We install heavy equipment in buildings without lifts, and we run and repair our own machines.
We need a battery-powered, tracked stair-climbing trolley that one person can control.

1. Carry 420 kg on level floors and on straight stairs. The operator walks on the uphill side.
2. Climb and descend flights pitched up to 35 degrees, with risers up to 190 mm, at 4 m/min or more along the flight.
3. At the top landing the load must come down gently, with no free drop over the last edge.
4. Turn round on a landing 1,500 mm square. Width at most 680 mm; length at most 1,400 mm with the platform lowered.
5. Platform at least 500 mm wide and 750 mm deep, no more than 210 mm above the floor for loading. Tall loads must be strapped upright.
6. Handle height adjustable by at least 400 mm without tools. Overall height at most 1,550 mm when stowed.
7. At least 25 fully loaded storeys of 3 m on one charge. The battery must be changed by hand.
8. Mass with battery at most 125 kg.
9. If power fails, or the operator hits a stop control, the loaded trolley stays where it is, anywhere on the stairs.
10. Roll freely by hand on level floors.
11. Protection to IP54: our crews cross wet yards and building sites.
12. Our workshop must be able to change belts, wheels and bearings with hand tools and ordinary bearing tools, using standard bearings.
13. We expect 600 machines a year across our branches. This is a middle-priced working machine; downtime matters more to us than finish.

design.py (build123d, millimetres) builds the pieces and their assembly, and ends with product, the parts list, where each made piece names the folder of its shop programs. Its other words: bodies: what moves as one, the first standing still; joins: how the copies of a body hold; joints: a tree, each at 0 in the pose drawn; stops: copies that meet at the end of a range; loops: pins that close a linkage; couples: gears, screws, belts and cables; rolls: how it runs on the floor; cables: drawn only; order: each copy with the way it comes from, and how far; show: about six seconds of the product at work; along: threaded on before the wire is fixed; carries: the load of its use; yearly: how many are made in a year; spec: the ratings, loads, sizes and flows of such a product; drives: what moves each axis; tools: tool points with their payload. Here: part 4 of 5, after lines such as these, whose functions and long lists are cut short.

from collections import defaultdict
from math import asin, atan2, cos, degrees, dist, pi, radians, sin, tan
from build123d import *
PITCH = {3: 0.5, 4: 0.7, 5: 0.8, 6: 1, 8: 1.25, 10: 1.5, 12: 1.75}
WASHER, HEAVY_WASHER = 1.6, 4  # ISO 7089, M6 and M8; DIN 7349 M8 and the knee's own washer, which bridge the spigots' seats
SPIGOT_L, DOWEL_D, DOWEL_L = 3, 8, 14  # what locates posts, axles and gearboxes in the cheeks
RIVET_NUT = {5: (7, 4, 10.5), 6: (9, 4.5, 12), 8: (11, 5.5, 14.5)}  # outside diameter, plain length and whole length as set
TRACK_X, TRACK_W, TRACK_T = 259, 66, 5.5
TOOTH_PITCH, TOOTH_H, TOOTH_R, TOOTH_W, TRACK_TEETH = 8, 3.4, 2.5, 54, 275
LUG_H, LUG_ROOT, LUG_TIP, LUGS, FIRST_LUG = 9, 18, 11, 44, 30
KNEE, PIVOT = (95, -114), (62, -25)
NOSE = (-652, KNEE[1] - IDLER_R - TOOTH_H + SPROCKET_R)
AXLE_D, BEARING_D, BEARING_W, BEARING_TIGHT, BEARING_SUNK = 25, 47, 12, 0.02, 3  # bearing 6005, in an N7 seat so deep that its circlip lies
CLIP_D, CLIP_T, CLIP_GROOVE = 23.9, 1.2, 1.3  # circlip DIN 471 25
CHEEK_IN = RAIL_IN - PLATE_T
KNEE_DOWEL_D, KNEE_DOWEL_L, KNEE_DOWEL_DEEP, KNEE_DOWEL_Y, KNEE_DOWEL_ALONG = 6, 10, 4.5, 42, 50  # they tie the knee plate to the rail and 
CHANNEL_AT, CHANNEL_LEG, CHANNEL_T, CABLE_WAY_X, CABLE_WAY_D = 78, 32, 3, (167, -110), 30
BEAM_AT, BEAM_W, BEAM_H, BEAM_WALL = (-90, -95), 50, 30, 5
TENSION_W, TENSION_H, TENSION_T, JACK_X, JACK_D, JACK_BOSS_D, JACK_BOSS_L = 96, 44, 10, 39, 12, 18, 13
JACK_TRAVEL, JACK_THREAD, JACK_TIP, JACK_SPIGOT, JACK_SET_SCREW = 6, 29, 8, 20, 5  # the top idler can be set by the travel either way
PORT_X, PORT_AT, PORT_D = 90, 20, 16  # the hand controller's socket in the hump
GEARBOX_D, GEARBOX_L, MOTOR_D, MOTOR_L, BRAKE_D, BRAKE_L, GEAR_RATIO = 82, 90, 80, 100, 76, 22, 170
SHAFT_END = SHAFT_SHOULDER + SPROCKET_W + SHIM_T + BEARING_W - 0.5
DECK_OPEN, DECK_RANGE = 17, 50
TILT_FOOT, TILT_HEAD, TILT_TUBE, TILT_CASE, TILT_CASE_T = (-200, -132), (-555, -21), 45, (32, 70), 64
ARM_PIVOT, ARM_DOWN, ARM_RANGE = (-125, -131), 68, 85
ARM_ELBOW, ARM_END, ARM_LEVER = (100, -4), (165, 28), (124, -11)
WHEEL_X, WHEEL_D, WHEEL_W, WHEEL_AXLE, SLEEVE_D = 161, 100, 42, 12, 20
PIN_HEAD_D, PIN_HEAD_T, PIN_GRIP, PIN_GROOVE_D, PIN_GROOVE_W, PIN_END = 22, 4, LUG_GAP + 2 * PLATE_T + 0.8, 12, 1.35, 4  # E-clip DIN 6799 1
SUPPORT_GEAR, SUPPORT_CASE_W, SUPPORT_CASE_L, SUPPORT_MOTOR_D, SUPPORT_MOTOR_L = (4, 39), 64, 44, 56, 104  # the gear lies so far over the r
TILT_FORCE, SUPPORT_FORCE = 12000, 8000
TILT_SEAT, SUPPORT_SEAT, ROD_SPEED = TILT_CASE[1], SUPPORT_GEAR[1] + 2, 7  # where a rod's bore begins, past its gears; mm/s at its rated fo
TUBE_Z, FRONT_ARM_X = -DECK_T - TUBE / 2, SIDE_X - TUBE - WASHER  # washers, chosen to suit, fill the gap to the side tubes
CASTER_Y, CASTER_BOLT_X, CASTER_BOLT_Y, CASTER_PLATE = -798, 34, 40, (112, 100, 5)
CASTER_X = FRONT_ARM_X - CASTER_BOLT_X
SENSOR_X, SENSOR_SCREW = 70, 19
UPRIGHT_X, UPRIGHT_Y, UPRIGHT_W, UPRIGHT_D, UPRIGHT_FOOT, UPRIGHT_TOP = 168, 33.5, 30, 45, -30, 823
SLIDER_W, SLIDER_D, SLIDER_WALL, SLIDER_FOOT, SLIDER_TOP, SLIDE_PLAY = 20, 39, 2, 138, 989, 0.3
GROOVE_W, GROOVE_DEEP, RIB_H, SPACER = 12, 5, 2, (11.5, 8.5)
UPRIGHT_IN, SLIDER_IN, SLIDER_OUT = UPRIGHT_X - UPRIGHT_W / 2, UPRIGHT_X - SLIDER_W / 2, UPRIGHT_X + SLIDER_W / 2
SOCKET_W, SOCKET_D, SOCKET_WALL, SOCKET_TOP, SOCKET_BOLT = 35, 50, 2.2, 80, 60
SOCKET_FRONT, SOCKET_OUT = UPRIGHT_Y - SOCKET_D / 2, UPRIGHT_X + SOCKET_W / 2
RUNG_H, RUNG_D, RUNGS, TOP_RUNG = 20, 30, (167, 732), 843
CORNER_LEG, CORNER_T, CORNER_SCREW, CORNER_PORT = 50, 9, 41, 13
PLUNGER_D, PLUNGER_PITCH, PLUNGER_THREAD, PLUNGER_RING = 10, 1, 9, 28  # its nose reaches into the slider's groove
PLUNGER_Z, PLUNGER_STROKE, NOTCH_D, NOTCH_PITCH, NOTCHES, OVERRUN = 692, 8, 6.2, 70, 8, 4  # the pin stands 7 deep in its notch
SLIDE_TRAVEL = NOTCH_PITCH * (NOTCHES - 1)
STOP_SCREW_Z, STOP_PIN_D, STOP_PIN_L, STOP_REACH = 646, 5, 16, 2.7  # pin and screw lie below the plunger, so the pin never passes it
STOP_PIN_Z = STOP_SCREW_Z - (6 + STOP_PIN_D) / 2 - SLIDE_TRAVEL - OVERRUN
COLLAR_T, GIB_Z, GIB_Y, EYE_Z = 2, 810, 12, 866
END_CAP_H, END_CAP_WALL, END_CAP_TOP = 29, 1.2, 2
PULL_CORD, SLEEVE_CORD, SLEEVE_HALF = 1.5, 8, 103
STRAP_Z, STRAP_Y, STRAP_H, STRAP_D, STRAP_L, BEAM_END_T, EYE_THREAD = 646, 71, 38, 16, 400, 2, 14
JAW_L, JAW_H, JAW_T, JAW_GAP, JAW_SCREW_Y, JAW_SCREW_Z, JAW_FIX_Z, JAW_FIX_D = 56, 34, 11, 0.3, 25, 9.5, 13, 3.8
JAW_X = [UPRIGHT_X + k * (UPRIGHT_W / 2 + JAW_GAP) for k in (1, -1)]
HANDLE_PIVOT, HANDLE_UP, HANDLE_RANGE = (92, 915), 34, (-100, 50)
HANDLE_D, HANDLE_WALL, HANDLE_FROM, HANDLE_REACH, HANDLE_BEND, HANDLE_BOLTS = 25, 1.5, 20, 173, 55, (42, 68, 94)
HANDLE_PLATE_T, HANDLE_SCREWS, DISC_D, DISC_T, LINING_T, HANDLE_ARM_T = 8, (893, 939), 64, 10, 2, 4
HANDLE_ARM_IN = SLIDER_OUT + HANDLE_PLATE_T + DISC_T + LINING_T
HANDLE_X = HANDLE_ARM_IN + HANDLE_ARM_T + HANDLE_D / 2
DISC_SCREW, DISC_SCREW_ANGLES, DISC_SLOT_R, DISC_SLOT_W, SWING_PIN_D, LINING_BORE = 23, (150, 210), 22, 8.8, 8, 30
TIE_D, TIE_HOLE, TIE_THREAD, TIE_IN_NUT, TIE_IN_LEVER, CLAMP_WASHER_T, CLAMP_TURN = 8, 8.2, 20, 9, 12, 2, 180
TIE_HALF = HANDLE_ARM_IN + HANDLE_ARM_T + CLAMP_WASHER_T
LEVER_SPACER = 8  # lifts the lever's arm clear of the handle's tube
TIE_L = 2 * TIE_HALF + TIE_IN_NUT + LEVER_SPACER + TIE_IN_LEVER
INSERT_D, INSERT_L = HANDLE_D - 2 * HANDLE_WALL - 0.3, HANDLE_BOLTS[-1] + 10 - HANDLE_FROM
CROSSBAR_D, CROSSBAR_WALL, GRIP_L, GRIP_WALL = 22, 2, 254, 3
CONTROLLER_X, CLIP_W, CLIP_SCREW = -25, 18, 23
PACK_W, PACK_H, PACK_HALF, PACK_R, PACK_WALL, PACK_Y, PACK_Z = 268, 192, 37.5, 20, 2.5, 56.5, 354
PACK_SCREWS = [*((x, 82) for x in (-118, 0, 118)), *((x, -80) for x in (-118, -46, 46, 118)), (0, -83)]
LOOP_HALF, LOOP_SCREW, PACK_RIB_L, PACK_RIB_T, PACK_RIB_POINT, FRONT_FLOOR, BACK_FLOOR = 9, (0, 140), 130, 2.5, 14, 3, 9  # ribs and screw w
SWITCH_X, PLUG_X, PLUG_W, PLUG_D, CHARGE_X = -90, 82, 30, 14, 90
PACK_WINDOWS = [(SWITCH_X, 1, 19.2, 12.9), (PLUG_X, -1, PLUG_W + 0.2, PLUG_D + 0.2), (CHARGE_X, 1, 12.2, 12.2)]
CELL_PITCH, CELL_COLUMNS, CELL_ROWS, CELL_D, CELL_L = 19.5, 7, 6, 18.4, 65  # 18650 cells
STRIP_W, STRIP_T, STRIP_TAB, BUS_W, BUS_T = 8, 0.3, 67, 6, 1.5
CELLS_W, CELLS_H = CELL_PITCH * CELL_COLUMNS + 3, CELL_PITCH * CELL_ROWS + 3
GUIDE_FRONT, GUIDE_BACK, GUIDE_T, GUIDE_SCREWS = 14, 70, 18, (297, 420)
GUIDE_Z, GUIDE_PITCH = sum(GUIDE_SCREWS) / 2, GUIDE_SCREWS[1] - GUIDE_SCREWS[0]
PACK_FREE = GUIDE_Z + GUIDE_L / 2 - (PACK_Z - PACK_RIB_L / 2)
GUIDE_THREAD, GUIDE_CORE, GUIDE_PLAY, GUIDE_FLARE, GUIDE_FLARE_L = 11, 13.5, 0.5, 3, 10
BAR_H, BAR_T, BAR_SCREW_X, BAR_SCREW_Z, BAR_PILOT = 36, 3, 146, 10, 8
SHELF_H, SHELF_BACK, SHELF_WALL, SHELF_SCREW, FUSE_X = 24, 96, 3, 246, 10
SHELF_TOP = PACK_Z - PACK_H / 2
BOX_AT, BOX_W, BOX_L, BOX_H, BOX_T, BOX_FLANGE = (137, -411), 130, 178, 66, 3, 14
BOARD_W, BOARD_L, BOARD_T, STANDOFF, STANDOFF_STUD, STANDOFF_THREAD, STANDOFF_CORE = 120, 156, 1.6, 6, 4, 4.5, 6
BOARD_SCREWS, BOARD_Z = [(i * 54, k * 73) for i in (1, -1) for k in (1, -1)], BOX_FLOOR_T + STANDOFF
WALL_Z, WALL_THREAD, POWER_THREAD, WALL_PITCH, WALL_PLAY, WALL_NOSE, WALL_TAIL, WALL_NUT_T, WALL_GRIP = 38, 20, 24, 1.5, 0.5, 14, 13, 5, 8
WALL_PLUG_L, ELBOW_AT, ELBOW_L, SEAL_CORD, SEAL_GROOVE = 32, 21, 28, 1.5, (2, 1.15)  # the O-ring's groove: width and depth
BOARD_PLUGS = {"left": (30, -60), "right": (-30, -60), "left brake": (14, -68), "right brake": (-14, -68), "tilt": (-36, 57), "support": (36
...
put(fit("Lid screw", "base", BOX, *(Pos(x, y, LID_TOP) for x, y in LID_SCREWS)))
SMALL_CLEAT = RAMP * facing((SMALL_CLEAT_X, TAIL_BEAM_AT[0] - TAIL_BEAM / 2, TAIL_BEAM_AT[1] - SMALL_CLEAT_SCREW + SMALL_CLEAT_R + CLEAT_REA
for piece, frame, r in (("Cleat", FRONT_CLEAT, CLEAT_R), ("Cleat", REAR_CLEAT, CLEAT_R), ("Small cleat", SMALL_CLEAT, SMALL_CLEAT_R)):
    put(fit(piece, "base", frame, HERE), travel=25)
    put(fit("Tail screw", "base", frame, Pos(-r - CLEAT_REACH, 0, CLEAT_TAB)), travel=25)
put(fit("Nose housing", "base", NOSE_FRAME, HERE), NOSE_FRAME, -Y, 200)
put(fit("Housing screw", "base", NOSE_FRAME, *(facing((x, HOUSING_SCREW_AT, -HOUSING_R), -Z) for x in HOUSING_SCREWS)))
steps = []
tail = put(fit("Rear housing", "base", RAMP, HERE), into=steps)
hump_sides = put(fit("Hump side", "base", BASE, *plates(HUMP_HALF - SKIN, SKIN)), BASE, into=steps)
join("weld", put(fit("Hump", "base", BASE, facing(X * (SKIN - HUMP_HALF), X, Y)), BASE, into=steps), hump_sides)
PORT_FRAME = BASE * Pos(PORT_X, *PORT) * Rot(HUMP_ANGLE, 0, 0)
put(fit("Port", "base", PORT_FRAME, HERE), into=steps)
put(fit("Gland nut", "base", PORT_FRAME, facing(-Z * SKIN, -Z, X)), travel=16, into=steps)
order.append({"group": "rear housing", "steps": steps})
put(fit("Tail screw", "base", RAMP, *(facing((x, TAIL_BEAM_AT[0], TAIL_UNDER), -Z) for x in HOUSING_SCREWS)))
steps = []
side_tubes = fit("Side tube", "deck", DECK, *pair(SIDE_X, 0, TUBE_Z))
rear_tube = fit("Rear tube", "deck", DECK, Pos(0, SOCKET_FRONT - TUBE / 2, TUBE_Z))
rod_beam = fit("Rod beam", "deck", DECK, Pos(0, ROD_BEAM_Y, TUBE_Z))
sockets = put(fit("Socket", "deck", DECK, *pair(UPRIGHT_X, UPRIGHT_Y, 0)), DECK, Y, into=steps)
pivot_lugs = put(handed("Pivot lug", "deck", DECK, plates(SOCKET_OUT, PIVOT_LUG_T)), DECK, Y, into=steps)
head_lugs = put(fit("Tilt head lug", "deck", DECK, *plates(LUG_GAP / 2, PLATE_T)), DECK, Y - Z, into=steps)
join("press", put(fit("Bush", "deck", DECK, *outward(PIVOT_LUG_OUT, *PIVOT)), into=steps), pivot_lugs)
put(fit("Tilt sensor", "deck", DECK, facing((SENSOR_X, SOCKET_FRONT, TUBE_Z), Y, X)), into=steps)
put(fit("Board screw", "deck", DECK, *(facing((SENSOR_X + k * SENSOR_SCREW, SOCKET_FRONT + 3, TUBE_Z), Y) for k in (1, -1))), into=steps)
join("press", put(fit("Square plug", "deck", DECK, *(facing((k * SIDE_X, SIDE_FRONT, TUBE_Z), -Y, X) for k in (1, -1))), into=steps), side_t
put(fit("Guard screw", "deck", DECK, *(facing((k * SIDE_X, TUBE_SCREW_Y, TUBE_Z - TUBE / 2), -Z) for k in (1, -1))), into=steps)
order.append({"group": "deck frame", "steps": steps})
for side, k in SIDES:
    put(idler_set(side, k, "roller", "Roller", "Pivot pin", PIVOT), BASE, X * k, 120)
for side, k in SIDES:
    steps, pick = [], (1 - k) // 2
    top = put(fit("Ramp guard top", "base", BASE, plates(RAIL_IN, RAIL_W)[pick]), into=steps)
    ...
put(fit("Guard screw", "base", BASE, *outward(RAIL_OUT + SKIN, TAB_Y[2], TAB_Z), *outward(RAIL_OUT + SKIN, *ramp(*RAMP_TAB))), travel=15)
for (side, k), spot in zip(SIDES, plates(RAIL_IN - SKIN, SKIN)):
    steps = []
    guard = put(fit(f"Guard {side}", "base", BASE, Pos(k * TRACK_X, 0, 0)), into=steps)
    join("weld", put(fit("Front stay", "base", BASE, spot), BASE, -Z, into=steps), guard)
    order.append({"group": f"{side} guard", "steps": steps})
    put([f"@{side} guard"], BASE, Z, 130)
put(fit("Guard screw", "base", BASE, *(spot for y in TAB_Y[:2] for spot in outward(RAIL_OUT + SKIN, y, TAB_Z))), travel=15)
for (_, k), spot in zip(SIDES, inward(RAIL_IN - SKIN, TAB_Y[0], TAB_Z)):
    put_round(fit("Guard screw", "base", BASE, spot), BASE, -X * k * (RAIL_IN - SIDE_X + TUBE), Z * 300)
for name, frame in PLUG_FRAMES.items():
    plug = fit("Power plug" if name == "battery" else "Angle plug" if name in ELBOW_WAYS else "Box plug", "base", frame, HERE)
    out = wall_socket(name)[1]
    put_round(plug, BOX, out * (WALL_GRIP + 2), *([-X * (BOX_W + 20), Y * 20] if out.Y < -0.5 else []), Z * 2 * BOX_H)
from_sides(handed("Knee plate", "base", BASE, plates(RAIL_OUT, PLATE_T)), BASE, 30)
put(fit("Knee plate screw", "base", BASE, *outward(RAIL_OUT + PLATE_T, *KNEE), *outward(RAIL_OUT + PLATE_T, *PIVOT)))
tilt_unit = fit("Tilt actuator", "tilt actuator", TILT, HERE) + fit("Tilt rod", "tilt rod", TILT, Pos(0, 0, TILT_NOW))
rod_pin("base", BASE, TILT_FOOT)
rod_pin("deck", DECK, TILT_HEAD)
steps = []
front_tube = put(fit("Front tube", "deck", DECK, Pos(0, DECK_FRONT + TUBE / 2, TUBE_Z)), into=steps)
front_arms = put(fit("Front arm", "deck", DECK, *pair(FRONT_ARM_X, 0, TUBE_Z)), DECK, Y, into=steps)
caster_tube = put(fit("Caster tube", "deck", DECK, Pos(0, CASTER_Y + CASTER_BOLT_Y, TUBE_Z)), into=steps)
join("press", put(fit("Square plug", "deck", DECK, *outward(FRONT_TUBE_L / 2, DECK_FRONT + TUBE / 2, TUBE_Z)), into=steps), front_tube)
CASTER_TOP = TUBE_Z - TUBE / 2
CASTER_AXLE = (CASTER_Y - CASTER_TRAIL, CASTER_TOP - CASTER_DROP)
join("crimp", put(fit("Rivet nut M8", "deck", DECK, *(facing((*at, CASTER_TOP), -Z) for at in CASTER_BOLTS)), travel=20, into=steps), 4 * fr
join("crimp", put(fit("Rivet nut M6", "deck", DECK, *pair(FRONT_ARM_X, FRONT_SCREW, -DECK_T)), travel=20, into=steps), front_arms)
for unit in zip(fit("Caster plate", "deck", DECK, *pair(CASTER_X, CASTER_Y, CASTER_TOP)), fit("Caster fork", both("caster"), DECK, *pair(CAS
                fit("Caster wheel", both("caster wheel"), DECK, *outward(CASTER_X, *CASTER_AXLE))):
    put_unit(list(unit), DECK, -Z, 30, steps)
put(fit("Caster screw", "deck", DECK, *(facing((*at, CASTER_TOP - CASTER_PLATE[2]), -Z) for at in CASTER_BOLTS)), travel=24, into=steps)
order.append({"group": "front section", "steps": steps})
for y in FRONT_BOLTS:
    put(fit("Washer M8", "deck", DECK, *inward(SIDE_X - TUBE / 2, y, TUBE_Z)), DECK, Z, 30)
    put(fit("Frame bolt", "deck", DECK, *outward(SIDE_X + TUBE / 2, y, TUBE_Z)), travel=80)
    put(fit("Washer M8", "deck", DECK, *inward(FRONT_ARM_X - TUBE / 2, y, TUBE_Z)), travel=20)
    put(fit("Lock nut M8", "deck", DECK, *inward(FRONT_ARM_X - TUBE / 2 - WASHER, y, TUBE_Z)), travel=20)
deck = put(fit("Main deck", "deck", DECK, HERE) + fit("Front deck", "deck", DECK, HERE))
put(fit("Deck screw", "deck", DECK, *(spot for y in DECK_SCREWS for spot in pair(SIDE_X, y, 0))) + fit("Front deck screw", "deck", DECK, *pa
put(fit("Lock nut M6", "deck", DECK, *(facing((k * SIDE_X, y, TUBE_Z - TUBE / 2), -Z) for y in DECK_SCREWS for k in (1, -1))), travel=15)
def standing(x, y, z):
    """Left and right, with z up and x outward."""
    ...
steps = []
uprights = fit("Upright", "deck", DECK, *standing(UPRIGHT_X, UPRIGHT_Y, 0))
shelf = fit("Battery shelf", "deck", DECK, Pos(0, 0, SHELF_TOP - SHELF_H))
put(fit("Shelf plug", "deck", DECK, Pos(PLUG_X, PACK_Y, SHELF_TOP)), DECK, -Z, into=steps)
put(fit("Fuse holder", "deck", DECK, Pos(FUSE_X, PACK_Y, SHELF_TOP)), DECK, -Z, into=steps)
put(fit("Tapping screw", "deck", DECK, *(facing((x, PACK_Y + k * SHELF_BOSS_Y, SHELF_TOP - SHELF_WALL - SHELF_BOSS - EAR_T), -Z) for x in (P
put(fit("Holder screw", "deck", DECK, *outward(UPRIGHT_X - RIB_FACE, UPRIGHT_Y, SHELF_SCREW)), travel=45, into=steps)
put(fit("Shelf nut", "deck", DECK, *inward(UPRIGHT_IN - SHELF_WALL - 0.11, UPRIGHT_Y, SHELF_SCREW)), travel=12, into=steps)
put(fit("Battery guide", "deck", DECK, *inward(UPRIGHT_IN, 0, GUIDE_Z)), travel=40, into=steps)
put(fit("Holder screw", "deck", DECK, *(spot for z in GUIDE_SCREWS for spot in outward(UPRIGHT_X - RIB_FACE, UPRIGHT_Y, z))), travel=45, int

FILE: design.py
plugs = put(fit("Hole plug", "deck", DECK, *(spot for z in HOLDER_SCREWS for spot in outward(UPRIGHT_X + UPRIGHT_W / 2, UPRIGHT_Y, z))), into=steps)
join("press", plugs, uprights)
put(fit("Battery bar", "deck", DECK, facing((0, GUIDE_FRONT, GUIDE_Z), -Y, X)), into=steps)
put(fit("Tapping screw", "deck", DECK, *(facing((k * BAR_SCREW_X, GUIDE_FRONT - BAR_T, GUIDE_Z + i * BAR_SCREW_Z), -Y) for k in (1, -1) for i in (1, -1))), into=steps)
after_slider = []  # screws whose tips stand in the way of the slider's stop pins
for z, up in zip(RUNGS, (-1, 1)):
    face = z + up * RUNG_H / 2
    put(fit("Rung", "deck", DECK, Pos(0, UPRIGHT_Y, z) * Rot(90 - 90 * up, 0, 0)), DECK, Y, into=steps)
    for _, k in SIDES:
        put(fit("Corner bracket", "deck", DECK, facing((k * UPRIGHT_IN, UPRIGHT_Y, face), Y * k * up, X * -k)), DECK, Y, into=steps)
        for when, at, along in ((after_slider if up > 0 else steps, (k * (UPRIGHT_IN - CORNER_T), UPRIGHT_Y, face + up * CORNER_SCREW), X * -k),
                                (steps, (k * (UPRIGHT_IN - CORNER_SCREW), UPRIGHT_Y, face + up * CORNER_T), Z * up)):
            put(fit("Washer M6", "deck", DECK, facing(at, along)), travel=8, into=when)
            put(fit("Corner screw", "deck", DECK, facing(Vector(at) + along * WASHER, along)), travel=22, into=when)
        put(fit("Housing screw", "deck", DECK, facing((k * (UPRIGHT_IN - CORNER_PORT), UPRIGHT_Y - RUNG_D / 2, face + up * CORNER_PORT), -Y)), into=steps)
LEAD_CLIP = DECK * facing((0, UPRIGHT_Y + RUNG_D / 2, RUNGS[0] - RUNG_H / 2 - CORNER_PORT), Y, X)
put(fit("Lead clip", "deck", LEAD_CLIP, HERE), into=steps)
put(fit("Housing screw", "deck", LEAD_CLIP, Pos(UPRIGHT_IN - CORNER_PORT, 0, LEAD_CLIP_T)), into=steps)
collars = put(fit("Collar", "deck", DECK, *standing(UPRIGHT_X, UPRIGHT_Y, UPRIGHT_TOP)), into=steps)
join("glue", collars, uprights)

bench = []
top_rung = put(fit("Top rung", "slider", DECK, Pos(0, UPRIGHT_Y, TOP_RUNG)), into=bench)
sliders = from_sides(fit("Slider", "slider", DECK, *standing(UPRIGHT_X, UPRIGHT_Y, 0)), DECK, 40, into=bench)
put(fit("Groove spacer", "slider", DECK, *(spot for z in (TOP_RUNG, *HANDLE_SCREWS) for spot in outward(SLIDER_OUT - GROOVE_DEEP, UPRIGHT_Y, z)), *inward(SLIDER_IN + GROOVE_DEEP, UPRIGHT_Y, EYE_Z)), into=bench)
put(fit("Washer M8", "slider", DECK, *outward(SLIDER_OUT, UPRIGHT_Y, TOP_RUNG), *inward(SLIDER_IN, UPRIGHT_Y, EYE_Z)), into=bench)
put(fit("Rung screw", "slider", DECK, *outward(SLIDER_OUT + WASHER, UPRIGHT_Y, TOP_RUNG)), into=bench)
put(fit("Eye screw", "slider", DECK, *inward(SLIDER_IN - WASHER, UPRIGHT_Y, EYE_Z)), into=bench)
put(fit("Eye nut", "slider", DECK, *outward(SLIDER_OUT, UPRIGHT_Y, EYE_Z)), into=bench)
stop_pins = put(fit("Stop pin", "slider", DECK, *inward(UPRIGHT_X + STOP_PIN_L / 2, UPRIGHT_Y, STOP_PIN_Z)), into=bench)
join("press", stop_pins, sliders)
yoke = []
crossbar = put(fit("Crossbar", "slider", DECK, facing((-SLIDER_OUT, *HANDLE_PIVOT), X)), into=yoke)
join("press", put(fit("Crossbar grip", "slider", DECK, facing((-GRIP_L / 2, *HANDLE_PIVOT), X)), travel=320, into=yoke), crossbar)
handle_plates = from_sides(fit("Handle plate", "slider", DECK, *plates(SLIDER_OUT, HANDLE_PLATE_T)), DECK, 30, into=yoke)
join("weld", handle_plates, crossbar)  # TIG; the silicone grip, 50 mm away, bears its heat
discs = from_sides(fit("Clamp disc", "slider", DECK, *plates(SLIDER_OUT + HANDLE_PLATE_T, DISC_T, *HANDLE_PIVOT)), DECK, 30, into=yoke)
put(fit("Disc screw", "slider", DECK, *(spot for at in DISC_SCREWS for spot in inward(SLIDER_OUT, *at))), travel=20, into=yoke)
bench.append({"group": "yoke", "steps": yoke})
put(["@yoke"], DECK, Y, 80, bench)
put(fit("Yoke screw", "slider", DECK, *(spot for z in HANDLE_SCREWS for spot in inward(SLIDER_IN + GROOVE_DEEP, UPRIGHT_Y, z))), travel=35, into=bench)
join("press", put(fit("End cap", "slider", DECK, *pair(UPRIGHT_X, UPRIGHT_Y, SLIDER_TOP + END_CAP_TOP - END_CAP_H)), into=bench), sliders)
steps.append({"group": "slider", "steps": bench})
put(["@slider"], DECK, Z, UPRIGHT_TOP - SLIDER_FOOT + 20, steps)
steps += after_slider
stop_screws = put(fit("Stop screw", "deck", DECK, *inward(UPRIGHT_X - RIB_FACE + STOP_REACH - 8, UPRIGHT_Y, STOP_SCREW_Z)), travel=15, into=steps)
join("glue", stop_screws, uprights)  # thread locker
gibs = put(fit("Gib screw", "deck", DECK, *(spot for k in (1, -1) for spot in inward(SLIDER_IN - 5.1, UPRIGHT_Y + k * GIB_Y, GIB_Z))), travel=12, into=steps)
join("glue", gibs, uprights)  # set to a slight play with thread locker
plungers = fit("Plunger", "deck", DECK, *inward(UPRIGHT_IN, UPRIGHT_Y, PLUNGER_Z))
plunger_pins = fit("Plunger pin", both("plunger"), DECK, *inward(UPRIGHT_IN, UPRIGHT_Y, PLUNGER_Z))
for unit in zip(plungers, plunger_pins):
    put_unit(list(unit), frames[unit[0]], Z, 25, steps)
order.append({"group": "backrest", "steps": steps})
put(["@backrest"], DECK, Z, SOCKET_TOP - UPRIGHT_FOOT + 20)
put(fit("Washer M8", "deck", DECK, *outward(SOCKET_OUT, UPRIGHT_Y, SOCKET_BOLT)))
put(fit("Socket bolt", "deck", DECK, *outward(SOCKET_OUT + WASHER, UPRIGHT_Y, SOCKET_BOLT)))
put(fit("Washer M8", "deck", DECK, *inward(SOCKET_OUT - SOCKET_W, UPRIGHT_Y, SOCKET_BOLT)))
put(fit("Lock nut M8", "deck", DECK, *inward(SOCKET_OUT - SOCKET_W - WASHER, UPRIGHT_Y, SOCKET_BOLT)))

# ---- Handle: it swings on its tie rod, and the lever draws both linings onto their discs
linings, swing_pins = [], []
for (side, k), arm, pin_spot, lining_spot in zip(SIDES, handed("Handle arm", "handle", HANDLE, pair(HANDLE_ARM_IN, 0, 0)), inward(HANDLE_ARM_IN + HANDLE_ARM_T, DISC_SLOT_R, 0), inward(HANDLE_ARM_IN, 0, 0)):
    steps = []
    put([arm], into=steps)
    swing_pins += put(fit("Swing pin", "handle", HANDLE, pin_spot), into=steps)
    linings += put(fit("Lining", "handle", HANDLE, lining_spot), into=steps)
    join("weld", swing_pins[-1:], [arm])
    join("glue", linings[-1:], [arm])
    order.append({"group": f"{side} handle arm", "steps": steps})
    put([f"@{side} handle arm"], DECK, X * k, 30)
put(fit("Tie rod", "handle", HANDLE, facing(X * (TIE_HALF + TIE_IN_NUT), -X)), travel=TIE_L + 10)
put(fit("Clamp washer", "handle", HANDLE, *outward(TIE_HALF - CLAMP_WASHER_T, 0, 0)))
put(fit("Dome nut", "handle", HANDLE, facing(X * TIE_HALF, X)))
put(fit("Lever spacer", "handle", HANDLE, facing(-X * TIE_HALF, -X)))
put(fit("Clamp lever", "clamp lever", DECK, facing((-TIE_HALF - LEVER_SPACER, *HANDLE_PIVOT), -X, (0, 0.5, -1))))
steps = []
handle = put(fit("Handle", "handle", HANDLE, HERE), into=steps)
grip = fit("Handle grip", "handle", HANDLE, facing((-GRIP_L / 2, HANDLE_REACH, 0), X))
steps.append({"put": grip, "along": handle[0]})
join("press", grip, handle)
put(fit("Handle insert", "handle", HANDLE, *(facing((k * HANDLE_X, HANDLE_FROM, 0), Y, Z) for k in (1, -1))), HANDLE, -Y, INSERT_L + 10, steps)
order.append({"group": "handle", "steps": steps})
put(["@handle"], HANDLE, Y, 120)
put(fit("Handle bolt", "handle", HANDLE, *(spot for y in HANDLE_BOLTS for spot in pair(HANDLE_X, y, HANDLE_D / 2))))
put(fit("Lock nut M6", "handle", HANDLE, *(facing((k * HANDLE_X, y, -HANDLE_D / 2 - HANDLE_ARM_T), -Z) for y in HANDLE_BOLTS for k in (1, -1))), travel=15)
controller = fit("Cradle", "handle", PAD, HERE) + fit("Controller", "handle", PAD, HERE) + fit("Joystick", "handle", PAD, Pos(*JOYSTICK_AT))
put_unit(controller, PAD, Z, 40)
cradle_clip = put(fit("Cradle clip", "handle", PAD, HERE), PAD, -Z, 30)
put(fit("Clip screw", "handle", PAD, *(facing((x, y, 0.5 if x else -4.5), -Z) for x, y in CRADLE_SCREWS)), travel=20)
put(fit("Board screw", "handle", PAD, *(facing(at, -Z) for at in CASE_SCREWS)), travel=12)
join("clamp", cradle_clip, grip)

# ---- Strap beam
steps = []
put(fit("Strap beam", "deck", DECK, Pos(0, STRAP_Y + STRAP_D / 2, STRAP_Z)), into=steps)
put(fit("Beam end", "deck", DECK, *outward(STRAP_L / 2, STRAP_Y + STRAP_D / 2, STRAP_Z)), into=steps)
put(fit("Eye bolt", "deck", DECK, *(facing((k * (STRAP_L / 2 + BEAM_END_T), STRAP_Y + STRAP_D / 2, STRAP_Z), X * k, (0, 1, 1)) for k in (1, -1))), into=steps)
JAWS = [(k * x, k * out) for k in (1, -1) for x, out in zip(JAW_X, (1, -1))]
put(fit("Jaw", "deck", DECK, *(facing((x, STRAP_Y, STRAP_Z), X * out, -Y) for x, out in JAWS)), DECK, -Y, into=steps)
put(fit("Jaw fixing", "deck", DECK, *(facing((x + out * JAW_T / 2, STRAP_Y + STRAP_D, STRAP_Z + i * JAW_FIX_Z), Y) for x, out in JAWS for i in (1, -1))), into=steps)
put(fit("Saddle", "deck", DECK, *(facing((k * UPRIGHT_X, STRAP_Y, STRAP_Z), -Y, X) for k in (1, -1))), into=steps)
put(fit("Saddle screw", "deck", DECK, *(facing((k * UPRIGHT_X, STRAP_Y + STRAP_D, STRAP_Z + i * JAW_FIX_Z), Y) for k in (1, -1) for i in (1, -1))), into=steps)
order.append({"group": "strap beam", "steps": steps})
put(["@strap beam"], DECK, Y, 80)
put(fit("Jaw screw", "deck", DECK, *(facing((x + out * (12 - JAW_GAP), STRAP_Y - JAW_SCREW_Y, STRAP_Z + i * JAW_SCREW_Z), X * out) for x, out in JAWS for i in (1, -1))), travel=18)

# ---- Battery: 7 cells in series by 6 in parallel, joined by spot-welded strips
steps, core = [], []
FACES = (HERE, Rot(0, 180, 0))
holders = fit("Cell holder", "battery", PACK, *FACES)
cells = fit("Cell", "battery", PACK, *(Pos(x, y, 0) * Rot(180 * (round(x / CELL_PITCH) % 2 == 0), 0, 0) * Pos(0, 0, -CELL_L / 2) for x, y in CELL_PLACES))
put(holders[1:], PACK, into=core)
put_unit(cells, PACK, Z, 20, core)
put(holders[:1], into=core)
join("press", cells, holders[:1])
join("press", cells, holders[1:])
columns = [cells[k * CELL_ROWS:(k + 1) * CELL_ROWS] for k in range(CELL_COLUMNS)]
LINK_X, TERMINAL_X = [(2 * k - 2.5) * CELL_PITCH for k in range(3)], 3 * CELL_PITCH
BUS_X = TERMINAL_X + (STRIP_W + BUS_W) / 2
for face, row, pole in zip(FACES, (columns, columns[::-1]), ("plus", "minus")):
    for k, x in enumerate(LINK_X):
        join("weld", put(fit("Cell link", "battery", PACK, face * Pos(x, 0, CELL_L / 2)), into=core), row[2 * k] + row[2 * k + 1])
    bench = []
    terminal = put(fit("Cell terminal", "battery", PACK, face * Pos(TERMINAL_X, 0, CELL_L / 2)), into=bench)
    join("solder", put(fit("Bus bar", "battery", PACK, face * Pos(BUS_X, 0, CELL_L / 2 + STRIP_T)), into=bench), terminal)
    join("weld", terminal, row[-1])
    core.append({"group": f"{pole} pole", "steps": bench})
    put([f"@{pole} pole"], PACK * face, into=core)
join("glue", put(fit("Pack protection", "battery", PACK, HERE), PACK, X, into=core), holders)
put(fit("Pack back", "battery", PACK, FACES[1]), into=steps)
steps.append({"group": "cells", "steps": core})
put(["@cells"], PACK, Z, 80, steps)
for name, (x, up, _, _) in zip(("Pack switch", "Pack socket", "Charge socket"), PACK_WINDOWS):
    put(fit(name, "battery", PACK, facing((x, up * PACK_H / 2, 0), Y * up, X)), PACK, Z, into=steps)
put(fit("Pack front", "battery", PACK, HERE), into=steps)

put(fit("Tapping screw", "battery", PACK, *(Pos(*at, FRONT_FLOOR) for at in (*PACK_SCREWS, LOOP_SCREW))), into=steps)
join("press", put(fit("Charge cap", "battery", PACK, facing((CHARGE_X, PACK_H / 2 + 1.5, 0), Y, X)), travel=12, into=steps), ["Charge socket-1"])
order.append({"group": "battery", "steps": steps})
put_round(["@battery"], DECK, Z * (PACK_FREE + 6), -Y * 150)

# ================================================================ the product
STEEL, S355, TURNED, SHAFT_STEEL, STAINLESS, SHEET = "mild steel S235", "structural steel S355", "free-cutting steel 11SMnPb30", "steel C45", "stainless steel 304", "steel DC01"
ALLOY, PROFILE, PLATE = "aluminium 6061-T6", "aluminium 6063-T6", "aluminium 5052-H32"
BLUE, BLUE_PLASTIC, SILVER, ZINC, ANODISED, BLACK = "#1f4585 paint", "#1f4585 plastic", "#b4b6b8 paint", "zinc steel", "aluminium", "#1c1c1e plastic"
MADE = [
    (S355, SILVER, "Rail left, Rail right, Ramp rail, Knee cheek, Nose cheek, Beam bracket, Tilt beam, Tail beam, Tension plate, Tension boss, Tilt foot lug, Support foot lug"),
    (STEEL, SILVER, "Nose channel, Cable trough"),
    (SHEET, "steel", "Cell link, Cell terminal"),
    ("copper", "copper", "Bus bar"),
    (S355, SILVER, "Side tube, Rear tube, Rod beam, Socket, Pivot lug left, Pivot lug right, Tilt head lug, Front tube, Front arm, Caster tube"),
    (S355, ZINC, "Arm tube, Arm journal, Fork plate, Fork bridge, Arm lever, Arm block, Knee plate left, Knee plate right, Knee washer"),
    (SHAFT_STEEL, ZINC, "Knee axle, Tension axle, Pivot pin, Rod pin, Tie rod"),
    ("alloy steel 42CrMo4", ZINC, "Jack screw"),
    (TURNED, ZINC, "Nose post, Hub cap"),
    (SHEET, BLUE, "Guard left, Guard right, Front stay, Ramp guard top, Ramp guard outside, Ramp guard inside, Nose housing, Rear housing, Hump, Hump side"),
    (PLATE, "#1c1c1e paint", "Box floor, Box front, Box back, Box rim, Box lid"),
    ("galvanised steel DX51D", ZINC, "Tray"),
    (STAINLESS, "stainless steel", "Shim, Handle, Handle arm left, Handle arm right, Handle plate, Crossbar"),
    (ALLOY, ANODISED, "Sprocket, Idler, Roller, Nose plate, Groove spacer"),
    (PROFILE, ANODISED, "Upright, Slider, Rung, Top rung, Corner bracket, Strap beam"),
    (PLATE, ANODISED, "Main deck, Front deck, Battery bar, Beam end, Clamp disc"),
    ("PA6", "#f0f0ee plastic", "Slide left, Slide right, Ramp slide left, Ramp slide right, Nose block"),
    ("rubber NBR", "black rubber", "Lining"),
    ("foam", "black rubber", "Box gasket"),
    ("acetal (POM)", BLACK, "Handle insert, Saddle"),
    ("silicone", BLUE_PLASTIC, "Handle grip, Crossbar grip"),
    ("TPE", BLUE_PLASTIC, "End cap"),
    ("ABS", "#14284b plastic", "Collar"),
    ("PC-ABS V0", BLUE_PLASTIC, "Pack front, Pack back, Battery shelf, Battery guide"),
    ("PA6-GF30", BLUE_PLASTIC, "Jaw"),
    ("FR4", "green", "Main board"),
]
SCREWS = {
    "Slide screw": ("ISO10642", 5, 20), "Post screw": ("ISO4762", 8, 25), "Gearbox screw": ("ISO7380", 6, 20), "Knee bolt": ("ISO4762", 10, 25), "Axle set screw": ("ISO4026", 5, JACK_SET_SCREW),
    "Nose plate screw": ("ISO10642", 8, 25), "Hub screw": ("ISO10642", 6, 20), "Wheel bolt": ("ISO4762", 12, 70), "Block screw": ("ISO10642", 8, 22), "Guard screw": ("ISO4762", 5, 8),
    "Box screw": ("ISO7380", 5, 10), "Board screw": ("ISO7380", 3, 6), "Lid screw": ("ISO7380", 4, 12), "Housing screw": ("ISO7380", 5, 12), "Knee plate screw": ("ISO10642", 10, 25),
    "Caster screw": ("ISO7380", 8, 20), "Frame bolt": ("ISO4762", 8, 75), "Deck screw": ("ISO10642", 6, 45), "Front deck screw": ("ISO10642", 6, 16), "Holder screw": ("ISO10642", 4, 16), "Corner screw": ("ISO7380", 6, 20),
    "Stop screw": ("ISO4026", 6, 8), "Rung screw": ("ISO7380", 8, 40), "Eye screw": ("ISO7380", 8, 30), "Disc screw": ("ISO7380", 5, 16), "Yoke screw": ("ISO7380", 6, 22),
    "Gib screw": ("ISO4026", 4, 5), "Socket bolt": ("ISO4762", 8, 50), "Handle bolt": ("ISO7380", 6, 40), "Clip screw": ("ISO4762", 5, 16), "Jaw screw": ("ISO7380", 4, 12),
    "Tray screw": ("ISO4017", 6, 10), "Tail screw": ("ISO7380", 5, 8), "Jaw fixing": ("TAPPING", 3.5, 32), "Saddle screw": ("TAPPING", 3.5, 25), "Tapping screw": ("TAPPING", 2.9, 9.5),
}
STANDARD = {
    "Jack nut": ("ISO4035 M12", lambda: nut(12, 18, 6)), "Wheel nut": ("ISO7040 M12", lambda: nut(12, 18, 10.8, 3.6)), "Lock nut M8": ("ISO7040 M8", lambda: nut(8, 13, 6.8, 2.4)),
    "Lock nut M6": ("ISO7040 M6", lambda: nut(6, 10, 5.2, 1.8)), "Shelf nut": ("ISO10511 M4", lambda: nut(4, 7, 3.2, 1.8)), "Dome nut": ("DIN1587 M8", make_dome_nut),
    "Washer M8": ("ISO7089 M8", lambda: ring(16, 8.4, WASHER)), "Washer M6": ("ISO7089 M6", lambda: ring(12, 6.4, WASHER)),
    "Bearing inner ring": ("BEARING 6005", lambda: ring(32, AXLE_D, BEARING_W)), "Bearing outer ring": ("BEARING 6005", lambda: ring(BEARING_D, 32.1, BEARING_W)),
    "E-clip": ("DIN6799 12", lambda: clip(PIN_GROOVE_D, 23, 1.3, 10.2)), "Stop pin": ("ISO2338 5x16", lambda: dowel(STOP_PIN_D, STOP_PIN_L)), "Swing pin": ("ISO2338 8x12", lambda: dowel(SWING_PIN_D, 12)),
    "Dowel": ("ISO2338 8x14", lambda: dowel(DOWEL_D, DOWEL_L)), "Knee dowel": ("ISO2338 6x10", lambda: dowel(KNEE_DOWEL_D, KNEE_DOWEL_L)),
    **{f"O-ring {d}": (f"ORING {d}x{SEAL_CORD}", lambda d=d: o_ring(d)) for d in (WALL_THREAD, POWER_THREAD)},
    **{f"Rivet nut M{d}": (f"steel rivet nut M{d}, small countersunk head", lambda d=d: rivet_nut(d)) for d in RIVET_NUT},
}


def thread(male, d, start, end, pitch=None):
    return {"male": male, "d": d, "pitch": pitch or PITCH[d], "from": list(start), "to": list(end)}


GEARMOTOR = f"planetary gearbox motor 24 V 300 W 3000 rpm {GEAR_RATIO}:1, sealed, with spring brake 24 V 12 W"
TILT_STROKE, SUPPORT_STROKE = dist(TILT_FOOT, tilt_head(DECK_RANGE)) - TILT_SHUT, dist(SUPPORT_FOOT, support_head(ARM_RANGE)) - SUPPORT_SHUT
TILT_DRIVE = f"linear actuator 24 V 300 W {TILT_FORCE} N, stroke {TILT_STROKE:.0f}, self-locking, with limit switches"
SUPPORT_DRIVE = f"linear actuator 24 V 200 W {SUPPORT_FORCE} N, stroke {SUPPORT_STROKE:.0f}, self-locking, with limit switches and potentiometer"
CASTER, WHEEL, PLUNGER = "swivel castor 100 mm 250 kg", "polyurethane wheel 100 x 42 300 kg, with ball bearings and sleeve", f"index plunger M10 x 1, pin 6, stroke {PLUNGER_STROKE}, with spring and pull ring"
BALL = "spherical plain bearing GE 17, 17 x 30 x 14, PTFE lined"
CONTROL = "hand controller 24 V with joystick, screen, keys and latching stop button"
UNITS = {
    "Gearbox": (GEARMOTOR, "aluminium", 1500, [thread(False, 6, (*at, 0), (*at, -14)) for at in FLANGE_HOLES]),
    "Gearbox output": (GEARMOTOR, "steel", 1900, [thread(False, 6, Z * SHAFT_END, Z * (SHAFT_END - 18))]),
    "Drive motor": (GEARMOTOR, "#1c1c1e paint", 1800), "Motor rotor": (GEARMOTOR, "copper", 1100), "Motor brake": (GEARMOTOR, ZINC, 600),
    "Tilt actuator": (TILT_DRIVE, "#262628 paint", 5000), "Tilt rod": (TILT_DRIVE, "stainless steel", 900),
    "Support actuator": (SUPPORT_DRIVE, "#262628 paint", 3400), "Support rod": (SUPPORT_DRIVE, "stainless steel", 700),
    "Caster plate": (CASTER, ZINC, 520), "Caster fork": (CASTER, ZINC, 480), "Caster wheel": (CASTER, "#323f58 plastic", 480),
    "Support tyre": (WHEEL, "#262628 rubber", 140), "Support hub": (WHEEL, "aluminium", 420), "Wheel sleeve": (WHEEL, ZINC, 80),
    "Plunger": (PLUNGER, "stainless steel", 15, [thread(True, PLUNGER_D, (0, 0, 0), -Z * PLUNGER_THREAD, PLUNGER_PITCH)]), "Plunger pin": (PLUNGER, "stainless steel", 10),
    "Controller": (CONTROL, BLACK, 330, [thread(False, 3, at, Vector(at) + Z * CASE_THREAD) for at in CASE_SCREWS]), "Joystick": (CONTROL, BLACK, 40),
    "Cradle": (CONTROL, BLACK, 160, [thread(False, 5, (*at, 0.5), (*at, CRADLE_THREAD)) for at in CRADLE_SCREWS]),
    "Cradle clip": ("tube clamp half 31 mm", BLACK, 10),
    "Cell": ("lithium-ion cell 18650, 3.7 V 2.9 Ah 15 A, in a nickel-plated steel can", "steel", 46),
    "Cell holder": ("holder for 7 x 6 cells of size 18650", BLACK, 54), "Pack protection": ("protection board for a 7S lithium-ion pack, 80 A, cutting off at 90 A, with balancer and thermistor", "aluminium", 110),
    "Standoff": ("brass hexagon spacer M3 x 6, male and female", "brass", 1, [thread(True, 3, (0, 0, 0), -Z * STANDOFF_STUD), thread(False, 3, Z * STANDOFF, Z)]),
    "Heat pad": ("soft thermal gap pad, 3 W/mK, 7 thick", "#8c8c88 rubber", 15), "Lid spacer": ("steel spacer ring 8 x 4.5 x 2", ZINC, 0.5),
    "Grommet": ("rubber grommet for a hole of 30 in sheet of 3", "black rubber", 3), "Lead clip": ("rubber-lined cable clip, 2 ways", BLACK, 3),
    "Cleat": (f"rubber-lined P-clip DIN 3016 for a loom of {LOOM_D}", "black rubber", 9), "Small cleat": (f"rubber-lined P-clip DIN 3016 for a loom of {PAIR_D}", "black rubber", 7),
    "Port": ("circular socket and plug M16, 6 pole, IP67", BLACK, 30, [thread(True, PORT_D, (0, 0, 0), (0, 0, -12), 1.5)]),
    "Pack switch": ("sealed rocker switch 30 V 3 A, IP67, the protection board's main switch", BLACK, 6), "Charge socket": ("charging socket 29.4 V 4 A, sealed behind its contacts", BLACK, 8),
    "Charge cap": ("soft sealing cap for a charging socket", "black rubber", 1),
    "Pack socket": ("battery socket 2 pole 90 A", BLACK, 20), "Shelf plug": ("battery plug 2 pole 90 A", BLACK, 20), "Fuse holder": ("maxi blade fuse 70 A in its holder", BLACK, 30),
    "Tilt sensor": ("inclination sensor 5 V, sealed", BLACK, 30), "Buzzer": ("panel buzzer 24 V 0.5 W, M16 x 1.5, IP65 with its sealing ring", "#8c8c88 plastic", 25, [thread(True, 16, (0, 0, 0), (0, 0, -8), 1.5)]),
    **{name: (f"circular panel socket M{d} x 1.5, {poles}, IP67, keyed", BLACK, grams, [thread(True, d, -Z * BOX_T, Z * WALL_NOSE, WALL_PITCH)])
       for name, d, poles, grams in (("Box socket", WALL_THREAD, "2 poles 35 A and 4 poles 5 A", 18), ("Power socket", POWER_THREAD, "2 poles 90 A", 35))},
    **{name: (f"{shape} circular cable plug M{d} x 1.5, {poles}, IP67, with its seal and cable clamp", BLACK, grams, [thread(False, d, (0, 0, 0), Z * WALL_GRIP, WALL_PITCH)])
       for name, shape, d, poles, grams in (("Box plug", "straight", WALL_THREAD, "2 poles 35 A and 4 poles 5 A", 22), ("Angle plug", "angled", WALL_THREAD, "2 poles 35 A and 4 poles 5 A", 25),
                                            ("Power plug", "straight", POWER_THREAD, "2 poles 90 A", 40))},
    **{name: (f"panel nut M{d} x 1.5", BLACK, 3, [thread(False, d, (0, 0, 0), Z * WALL_NUT_T, WALL_PITCH)]) for name, d in (("Socket nut", WALL_THREAD), ("Power nut", POWER_THREAD))},
    "Pivot ball": (BALL, "steel", 22), "Pivot ring": (BALL, "steel", 18),
    "Track": (f"endless rubber track belt {TRACK_TEETH * TOOTH_PITCH}-8M-{TRACK_W}, high torque, 5.5 kN working pull, aramid cords, nylon-faced teeth, {LUGS} lugs", "#2a2a2b rubber", 1950),
    "Post washer": ("heavy washer DIN 7349 M8", ZINC, 9), "Lever spacer": ("stainless spacer ring 16 x 8.4 x 8", "stainless steel", 9),
    "Gland nut": ("lock nut M16 x 1.5 for cable glands", BLACK, 2, [thread(False, 16, (0, 0, 0), (0, 0, 4), 1.5)]),
    "Bush": ("flanged sintered bronze bush 20 x 24 x 20", "bronze", 24), "Key": ("parallel key DIN 6885 A 8 x 7 x 50", "steel", 21), "Circlip": ("retaining clip for shafts, DIN 471 25", "blackened steel", 2),
    "Eye nut": ("eye nut M8, ring 35", "stainless steel", 50, [thread(False, 8, (0, 0, 0), (0, 0, 10))]),
    "Eye bolt": ("eye bolt M6 x 13", "stainless steel", 12, [thread(True, 6, (0, 0, 0), (0, 0, -13))]),
    "Clamp washer": ("washer ISO 7093 M8", "stainless steel", 6), "Hole plug": ("soft hole plug 12 mm", "#77777a plastic", 1),
    "Square plug": ("soft flush plug for square tube 30 x 3.2", BLACK, 3),
    "Clamp lever": ("adjustable clamp lever M8", BLACK, 90, [thread(False, 8, (0, 0, 0), (0, 0, 20))]),
}


def make_circlip():
    return clip(CLIP_D, 30, CLIP_T, 3)


def make_clamp_washer():
    return ring(24, 8.4, CLAMP_WASHER_T)


def make_post_washer():
    return ring(21, 8.4, HEAVY_WASHER)


def make_lever_spacer():
    return ring(16, 8.4, LEVER_SPACER)


def make_gland_nut():
    return nut(16, 20, 4)


def slug(name):
    return name.lower().replace(" ", "_")

def copies(name):
    """Every copy of a piece, in its place."""
    piece = screw(*SCREWS[name]) if name in SCREWS else STANDARD[name][1]() if name in STANDARD else globals()["make_" + slug(name)]()
    return [place * piece for place in places[name]]


pieces = {name: {"folder": slug(name), "material": material, "finish": finish} for material, finish, names in MADE for name in names.split(", ")}
pieces |= {name: {"bought": f"{kind} {'' if kind == 'TAPPING' else 'M'}{d}x{length}", "finish": ZINC} for name, (kind, d, length) in SCREWS.items()}
pieces |= {name: {"bought": bought} for name, (bought, _) in STANDARD.items()}
pieces |= {name: {"bought": bought, "finish": finish, "grams": grams, "threads": sum(threads, [])} for name, (bought, finish, grams, *threads) in UNITS.items()}
pieces["Circlip"] |= {"material": "spring steel", "flexible": True}
for name, material in {"Cell": SHEET, "Swing pin": STAINLESS, "Hole plug": "TPE", "Charge cap": "TPE", "Track": "rubber CR", "Square plug": "TPE", "Grommet": "rubber EPDM", "Heat pad": "silicone"}.items():
    pieces[name]["material"] = material
for d, (_, plain, length) in RIVET_NUT.items():
    pieces[f"Rivet nut M{d}"] |= {"finish": ZINC, "threads": [thread(False, d, -Z * plain, -Z * length)]}
pieces["Tie rod"]["threads"] = [thread(True, TIE_D, (0, 0, 0), Z * TIE_THREAD), thread(True, TIE_D, Z * TIE_L, Z * (TIE_L - TIE_THREAD))]
pieces["Handle arm left"]["threads"] = [thread(False, TIE_D, (0, 0, 0), X * HANDLE_ARM_T)]
pieces["Jack screw"]["threads"] = [thread(True, JACK_D, (0, 0, 0), Z * JACK_THREAD)]
pieces["Tension boss"]["threads"] = [thread(False, JACK_D, (0, 0, 0), Z * JACK_BOSS_L)]


def hinge(name, on, frame, at, axis=X, moves=None, **more):
    return {"name": name, "type": "hinge", "on": on, "moves": moves or name, "at": point(frame, *at), "axis": way(frame, axis), **more}


def slide(name, on, frame, at, axis, ends, moves=None, **more):
    return {**hinge(name, on, frame, at, axis, moves), "type": "slide", "range": [round(v, 2) for v in ends], **more}


SLIDE_ENDS = (UPRIGHT_TOP + COLLAR_T + RUNG_H / 2 - TOP_RUNG, SLIDE_TRAVEL + OVERRUN)
joints = [
    hinge("deck tilt", "base", BASE, (0, *PIVOT), -X, "deck", range=[-DECK_OPEN, DECK_RANGE - DECK_OPEN]),
    hinge("tilt actuator", "base", BASE, (0, *TILT_FOOT), -X),
    slide("tilt rod", "tilt actuator", TILT, (0, 0, TILT_NOW), Z, (TILT_SHUT - TILT_NOW, TILT_SHUT + TILT_STROKE - TILT_NOW), holds_by=tilt_unit),
    hinge("support arm", "base", BASE, (0, *ARM_PIVOT), -X, range=[-ARM_DOWN, ARM_RANGE - ARM_DOWN]),
    hinge("support actuator", "base", BASE, (0, *SUPPORT_FOOT)),
    slide("support rod", "support actuator", SUPPORT, (0, 0, SUPPORT_NOW), Z, (SUPPORT_SHUT - SUPPORT_NOW, SUPPORT_SHUT + SUPPORT_STROKE - SUPPORT_NOW), holds_by=support_unit),
    slide("backrest", "deck", DECK, (0, UPRIGHT_Y, UPRIGHT_TOP), Z, SLIDE_ENDS, "slider",
          after={name: PLUNGER_STROKE for name in both("plunger")}, holds_by=[plunger_pins[0], sliders[0]]),
    hinge("handle", "slider", DECK, (0, *HANDLE_PIVOT), range=list(HANDLE_RANGE), after={"clamp lever": CLAMP_TURN}, holds_by=[linings[1], discs[1]]),
    {**hinge("clamp lever", "handle", DECK, (-TIE_HALF - LEVER_SPACER, *HANDLE_PIVOT), -X, range=[0, CLAMP_TURN]), "type": "screw", "pitch": PITCH[TIE_D]},
    slide("battery", "deck", DECK, (0, PACK_Y, PACK_Z), Z, (0, PACK_FREE - PACK_RIB_POINT - GUIDE_FLARE_L - 5), lifts_off=True),
]
couples, drives = [], []
for (side, k), motor, rotor, output, sprocket, track, plunger, pin in zip(SIDES, motors, rotors, outputs, sprockets, tracks, plungers, plunger_pins):
    joints += [
        hinge(f"{side} track", "base", BASE, (k * TRACK_X, *NOSE), moves=f"{side} sprocket"),
        hinge(f"{side} rotor", "base", BASE, (k * (CHEEK_IN - GEARBOX_L), *NOSE)),
        hinge(f"{side} knee idler", "base", BASE, (k * TRACK_X, *KNEE)),
        hinge(f"{side} top idler", "base", BASE, (k * TRACK_X, *TOP_IDLER)),
        hinge(f"{side} roller", "base", BASE, (k * TRACK_X, *PIVOT)),
        hinge(f"{side} support wheel", "support arm", ARM, (k * WHEEL_X, *ARM_END)),
        hinge(f"{side} caster", "deck", DECK, (k * CASTER_X, CASTER_Y, CASTER_TOP), Z),
        hinge(f"{side} caster wheel", f"{side} caster", DECK, (k * CASTER_X, *CASTER_AXLE)),
        slide(f"{side} plunger", "deck", DECK, (k * UPRIGHT_IN, UPRIGHT_Y, PLUNGER_Z), X * -k, (0, PLUNGER_STROKE), holds_by=[plunger, pin]),
    ]
    couples.append({"follows": f"{side} rotor", "drive": f"{side} track", "ratio": GEAR_RATIO, "between": [rotor, output], "unit": True})
    couples += [{"follows": f"{side} {name}", "drive": f"{side} track", "between": [idlers[f"{side} {name}"], sprocket], "belt": track, "crossed": name == "roller"} for name in ("knee idler", "top idler", "roller")]
    drives.append({"joint": f"{side} track", "by": [motor, rotor], "rated": 118, "peak": 230, "speed": 105, "brake": True})  # 0.95 N m x 170 x 0.73: 2.7 kN in the belt, 5.3 at the peak; 4.8 m/min


def rod_drive(joint, unit, newtons, stroke, swing, pivot, foot, head):
    """A push rod's torque by the shortest lever in its swing, and the mean speed of its hinge."""
    lever = min(abs((y - foot[0]) * (pivot[1] - foot[1]) - (z - foot[1]) * (pivot[0] - foot[0])) / dist(foot, (y, z)) for y, z in map(head, range(swing + 1)))
    torque = round(newtons * lever / 1000)
    # The rod has no brake: its screw locks itself
    return {"joint": joint, "by": unit, "rated": torque, "peak": torque, "speed": round(swing * ROD_SPEED / stroke, 1), "brake": True}


drives += [rod_drive("deck tilt", tilt_unit, TILT_FORCE, TILT_STROKE, DECK_RANGE, PIVOT, TILT_FOOT, tilt_head),
           rod_drive("support arm", support_unit, SUPPORT_FORCE, SUPPORT_STROKE, ARM_RANGE, ARM_PIVOT, SUPPORT_FOOT, support_head)]


def on(body, frame, *stations):
    """Points of a cable that a body carries: each a place and a heading."""
    return [[body, point(frame, *at), way(frame, Vector(heading))] for at, heading in stations]


def lead(d, *through, colour="black"):
    return {"d": d, "finish": f"{colour} rubber", "through": sum(through, [])}


def pigtail(d, plug, socket, shift=0, heading=Z, via=(), colour="black"):
    """From a plug or terminal on the main board to the back of a socket in the box's wall."""
    at, out, _ = wall_socket(socket)
    return lead(d, on("base", BOX, ((*BOARD_PLUGS[plug], BOARD_Z + BOARD_T + 7), heading), *via, (at - out * WALL_TAIL + X * shift, out)), colour=colour)


def out_of_plug(name, shift=0):
    """Where a lead leaves its plug on the control box."""
    return on("base", PLUG_FRAMES[name], ((ELBOW_L, 0, ELBOW_AT), X) if name in ELBOW_WAYS else ((0, shift, WALL_PLUG_L), Z))


def in_loom(name):
    """A lead's way through the cleat on the tilt beam, along the trough, and through the cleat on the cheek."""
    angle, d = LEADS[name]
    dx, z = turned(((LOOM_D - d) / 2, 0), angle, (0, LOOM_Z))
    front, rear = FRONT_CLEAT_X + dx, CHEEK_IN - CLEAT_R + dx
    return on("base", BASE, *(((x, y, z), Y) for x, y in ((front, BEAM_AT[0] - BEAM_W / 2), (front, BEAM_AT[0] + CLEAT_W / 2), (rear, -20), (rear, REAR_CLEAT_Y + CLEAT_W / 2))))


def along_tail_beam(name, k):
    """A lead's way inward through the small cleat, on its upper (1) or lower (-1) side."""
    return on("base", SMALL_CLEAT, *(((k * (PAIR_D - LEADS[name][1]) / 2, i * CLEAT_W / 2, SMALL_CLEAT_R), Y) for i in (-1, 1)))


def coil(start, end, radius, turns):
    """The coiled stretch of the hand controller's lead, which hangs down behind the backrest."""
    axis = Plane(start, z_dir=Vector(end) - Vector(start))
    rise, stations = dist(start, end) / turns / 4, []
    for k in range(4 * turns + 1):
        at = axis.from_local_coords(turned((radius, 0, k * rise), 90 * k))
        stations.append((tuple(at), axis.from_local_coords(turned((0, radius * pi / 2, rise), 90 * k)) - axis.origin))
    return stations


# Rails, all from the pack (7S6P lithium-ion, 25.9 V, 17.4 Ah, 90 A), through its protection board with the main switch, the shelf's plug and the 70 A fuse:
#   VBAT 25.9 V, 54 A with all four motors at their rating, 84 A for seconds with both tracks at their peak: two 8 mm2 cores, by the power plug, to the terminals J1 and J11.
#   VM_L and VM_R 25.9 V, 16 A each (31 A peak), behind the relays K1 and K2 and the 25 A fuses F3 and F4: the tracks' bridges.
#   VM_T 25.9 V, 12.5 A, and VM_S, 8.3 A, behind the relay K3 and the fuses F5 (15 A) and F6 (10 A): the push rods' bridges.
#   STOP 25.9 V, 1.2 A, behind the 2 A fuse F2 and the stop button: the three relays' coils, both brakes and U11. Nothing can feed it backwards: the rails are precharged from it through diodes.
#   +12V, 0.03 A, from U11: the gate drivers U3 to U10.
#   VC 25.9 V, 0.2 A, behind the fuse F1: the regulator, the buzzer and the hand controller.
#   +5V, 0.03 A, from U2: the microcontroller U1, the amplifiers U12 to U17, the overvoltage latch, the inclination sensor and the support rod's potentiometer.
# Each bridge is four transistors (60 V, 2.8 milliohms; 2 W in all at 16 A), a shunt, and for each leg a bootstrapped driver with 0.5 microseconds of dead time.
#   A leg switches both ways at 16 kHz, to 97 % duty, so a motor brakes into the pack at any speed, and is shorted at rest.
#   Its ripple goes into hybrid polymer cans that bear 3.4 A each: three on a track's rail (2.7 A each at 16 A and half duty), two on a rod's (3.1 A at most).
#   Each shunt has an amplifier (U12 to U15, 40 mV an ampere) and an input of U1 to itself. The tracks' read about 2.5 V, so braking current shows too.
# Left and right track motor, 300 W at the shaft, 16 A (31 A peak): Q6 to Q13 with U3 to U6, from J2 and J3. Their brakes, 0.5 A: Q1 and Q2, from J12 and J13. Four-core leads (2.5 mm2) through the nose channel.
#   In short pauses U16 and U17 give U1 the difference between a motor's terminals, 82 mV a volt above or below 2.5 V: its speed and its direction.
#   So U1 keeps the tracks in step, and sets the brakes at a stall or a roll-back.
# Tilt rod, 12.5 A: Q14 to Q17 with U7 and U8, by a lead from J4. Support rod, 8.3 A: Q18 to Q21 with U9 and U10, by a lead from J5, which also brings its potentiometer to J6.
# Hand controller: serial line on J7, by way of the socket in the hump and the coiled lead. Its latching stop button opens STOP: the relays open, the gate drive dies and the brakes fall in, whatever U1 and the motors do.
#   Q4 switches the relays. A flight down gives the pack about 1 Wh. If a full pack refuses that, VM_L or VM_R passes 31 V, and the latch Q5 and Q22 turns Q1, Q2 and Q4 off until the main switch is turned off.
#   Each brake's coil then empties through a 40 V clamp in 20 ms, while the rails' suppressors take about 3 J. U1 reads the latch, and sounds the buzzer.
# Inclination sensor: J8, by a lead that crosses beside the deck's pivot. Buzzer: Q3, by a lead from J9 up to the lid.
# Speed interlock: the tilt rod turns the deck at 1.6 degrees/s, so the tracks wait for it. U1 lowers their speed in proportion to the deck's error from its set lean, to a stop at 3 degrees.
#   They run at about 30 mm/s while the base pitches onto or off a flight, and at 80 on it. If the tilt rod reaches its rated 12.5 A, U1 stops it, sounds the buzzer and won't start the tracks.
MOTOR_END, TERMINAL_Y, FUSE_Z = CHEEK_IN - GEARBOX_L - MOTOR_L, NOSE[0] + MOTOR_D / 2 + 5, SHELF_TOP - 15
CABLE_WAY = nose(CHANNEL_AT + CHANNEL_T / 2, 0)
STRIP_Z, PROTECTION_X = CELL_L / 2, CELLS_W / 2 + 5
cables = [
    *(pigtail(4.5, name, name) for name in ("left", "right", "tilt", "support")),
    *(pigtail(2.5, f"{side} brake", side, -5 * k, via=[((22 * k, -68, WALL_Z - 1), (k, -0.6, 0.3))]) for side, k in SIDES),
    pigtail(2.5, "potentiometer", "support", -5), pigtail(3, "controller", "controller"), pigtail(2.5, "sensor", "sensor", via=[((-40, -56, WALL_Z - 1), (0.2, 1, 0.2))]),
    *(pigtail(6, name, "battery", 3.5 * k, (0, 1, 1.3), colour=colour) for name, k, colour in (("plus", -1, "red"), ("minus", 1, "black"))),
    lead(8, out_of_plug("left"), on("base", BASE, ((CABLE_WAY_X[0], CABLE_WAY[0] + 3, CABLE_WAY[1]), -Y), ((CABLE_WAY_X[0] - 28, CABLE_WAY[0] - 25, NOSE[1]), -X), ((MOTOR_END + 30, TERMINAL_Y, NOSE[1]), -X))),
    lead(8, out_of_plug("right"), on("base", BASE, ((80, CABLE_WAY[0] + 9, -107), -X), ((CABLE_WAY_X[1] + 27, CABLE_WAY[0] + 21, -105), -X), ((CABLE_WAY_X[1], CABLE_WAY[0] - 6, CABLE_WAY[1]), -Y),
                                     ((CABLE_WAY_X[1] + 27, TERMINAL_Y, NOSE[1]), X), ((-MOTOR_END - 30, TERMINAL_Y, NOSE[1]), X))),
    *(lead(3, on("base", BASE, ((k * (MOTOR_END + 4), TERMINAL_Y + 3, NOSE[1]), X * -k), ((k * (MOTOR_END - 7), NOSE[0] + BRAKE_D / 2, NOSE[1]), -Y))) for k in (1, -1)),
    lead(7, out_of_plug("tilt"), on("base", BASE, ((64, -266, -102), (0, 1, 0.1))), on("tilt actuator", TILT, ((33, 0, sum(TILT_CASE) / 2), -X))),
    lead(4, out_of_plug("sensor"), on("base", BASE, ((46, -385, -136), Y), ((46, -330, -134), Y), ((52, -285, -120), (0.3, 1, 0.2)), ((140, -185, -92), (1, 0.8, 0.2))), in_loom("sensor"),
         on("base", BASE, ((184, 160, -65), (-1, 1, 0.3))), along_tail_beam("sensor", -1), on("base", BASE, ((88, 138, -58), (-0.5, -1, 0.2))), on("deck", DECK, ((SENSOR_X, SOCKET_FRONT + 14, TUBE_Z), -Y))),
    lead(6, out_of_plug("controller"), on("base", BASE, ((165, -190, -98), (1, 1, 0.25))), in_loom("controller"), on("base", BASE, ((170, 153, -81), -X), ((112, 153, -35), (-0.6, 0.15, 1))), on("base", PORT_FRAME, (-Z * 12, Z))),
    *(lead(6, out_of_plug("battery", shift), in_loom(name), on("base", BASE, *loop), on("deck", LEAD_CLIP, *(((clip_x, k * CLEAT_W, LEAD_CLIP_T), -Y) for k in (1, -1))), on("deck", DECK, ((clip_x, 54, FUSE_Z - 32), Z), *end), colour=colour)
      for name, shift, clip_x, colour, loop, end in (
          ("plus", -3.5, LEAD_CLIP_X[0], "red", [((176, 142, -57), (-1, 0, 0.5)), ((126, 95, -15), (-0.4, -0.4, 1))], [((94, 67, FUSE_Z - 5), -X), ((62, 67, FUSE_Z - 5), -X), ((FUSE_X + 20, PACK_Y + 5, FUSE_Z), -X)]),
          ("minus", 3.5, LEAD_CLIP_X[1], "black", [((182, 142, -49), (-1, 0, 0.5)), ((134, 98, -13), (-0.4, -0.4, 1))], [((PLUG_X + PLUG_W / 2, PACK_Y - 3, FUSE_Z + 3), -X)]))),
    lead(6, on("deck", DECK, ((FUSE_X + 20, PACK_Y - 4, FUSE_Z), X), ((PLUG_X - PLUG_W / 2, PACK_Y - 3, FUSE_Z), X)), colour="red"),
    lead(7, out_of_plug("support"), in_loom("support"), on("base", BASE, ((190, 153, -58), (-1, 1, 0.4))), along_tail_beam("support", 1), on("base", BASE, ((80, 163, -38), (-1, 0, 1))), on("support actuator", SUPPORT, ((SUPPORT_CASE_W / 2, *SUPPORT_GEAR), -X))),
    lead(3, on("base", BOX, ((*BOARD_PLUGS["buzzer"], BOARD_Z + BOARD_T + 6), Z), ((-8, 14, WALL_Z + 8), -Y), ((*BUZZER_AT, LID_TOP - 8), Z))),
    lead(3.5, on("handle", PAD, ((0, 27, 52), Y), ((0, 58, 20), -Z)), on("deck", DECK, *coil((CONTROLLER_X + 20, 290, 1020), (PORT_X, 135, 150), 10, 36)), on("base", PORT_FRAME, (Z * 34, -Z))),
    # the cord that pulls both plungers: steel wire, coated thickly where the hand takes it
    *(lead(PULL_CORD, on(f"{side} plunger", DECK, ((k * (UPRIGHT_IN - PLUNGER_RING - 8), UPRIGHT_Y, PLUNGER_Z), X * -k)), on("deck", DECK, ((k * SLEEVE_HALF, UPRIGHT_Y, PLUNGER_Z), X * -k)), colour="grey") for side, k in SIDES),
    lead(SLEEVE_CORD, on("deck", DECK, *(((k * SLEEVE_HALF, UPRIGHT_Y, PLUNGER_Z), -X) for k in (1, -1))), colour="#1f4585"),
    # inside the pack: plus to the socket, minus through the protection board, the switch, the charging socket and the balancer's taps
    lead(6, on("battery", PACK, ((BUS_X, -STRIP_TAB, STRIP_Z + STRIP_T), -Z), ((PLUG_X - 10, 17 - PACK_H / 2, PLUG_D / 2), (0, -0.4, -1))), colour="red"),
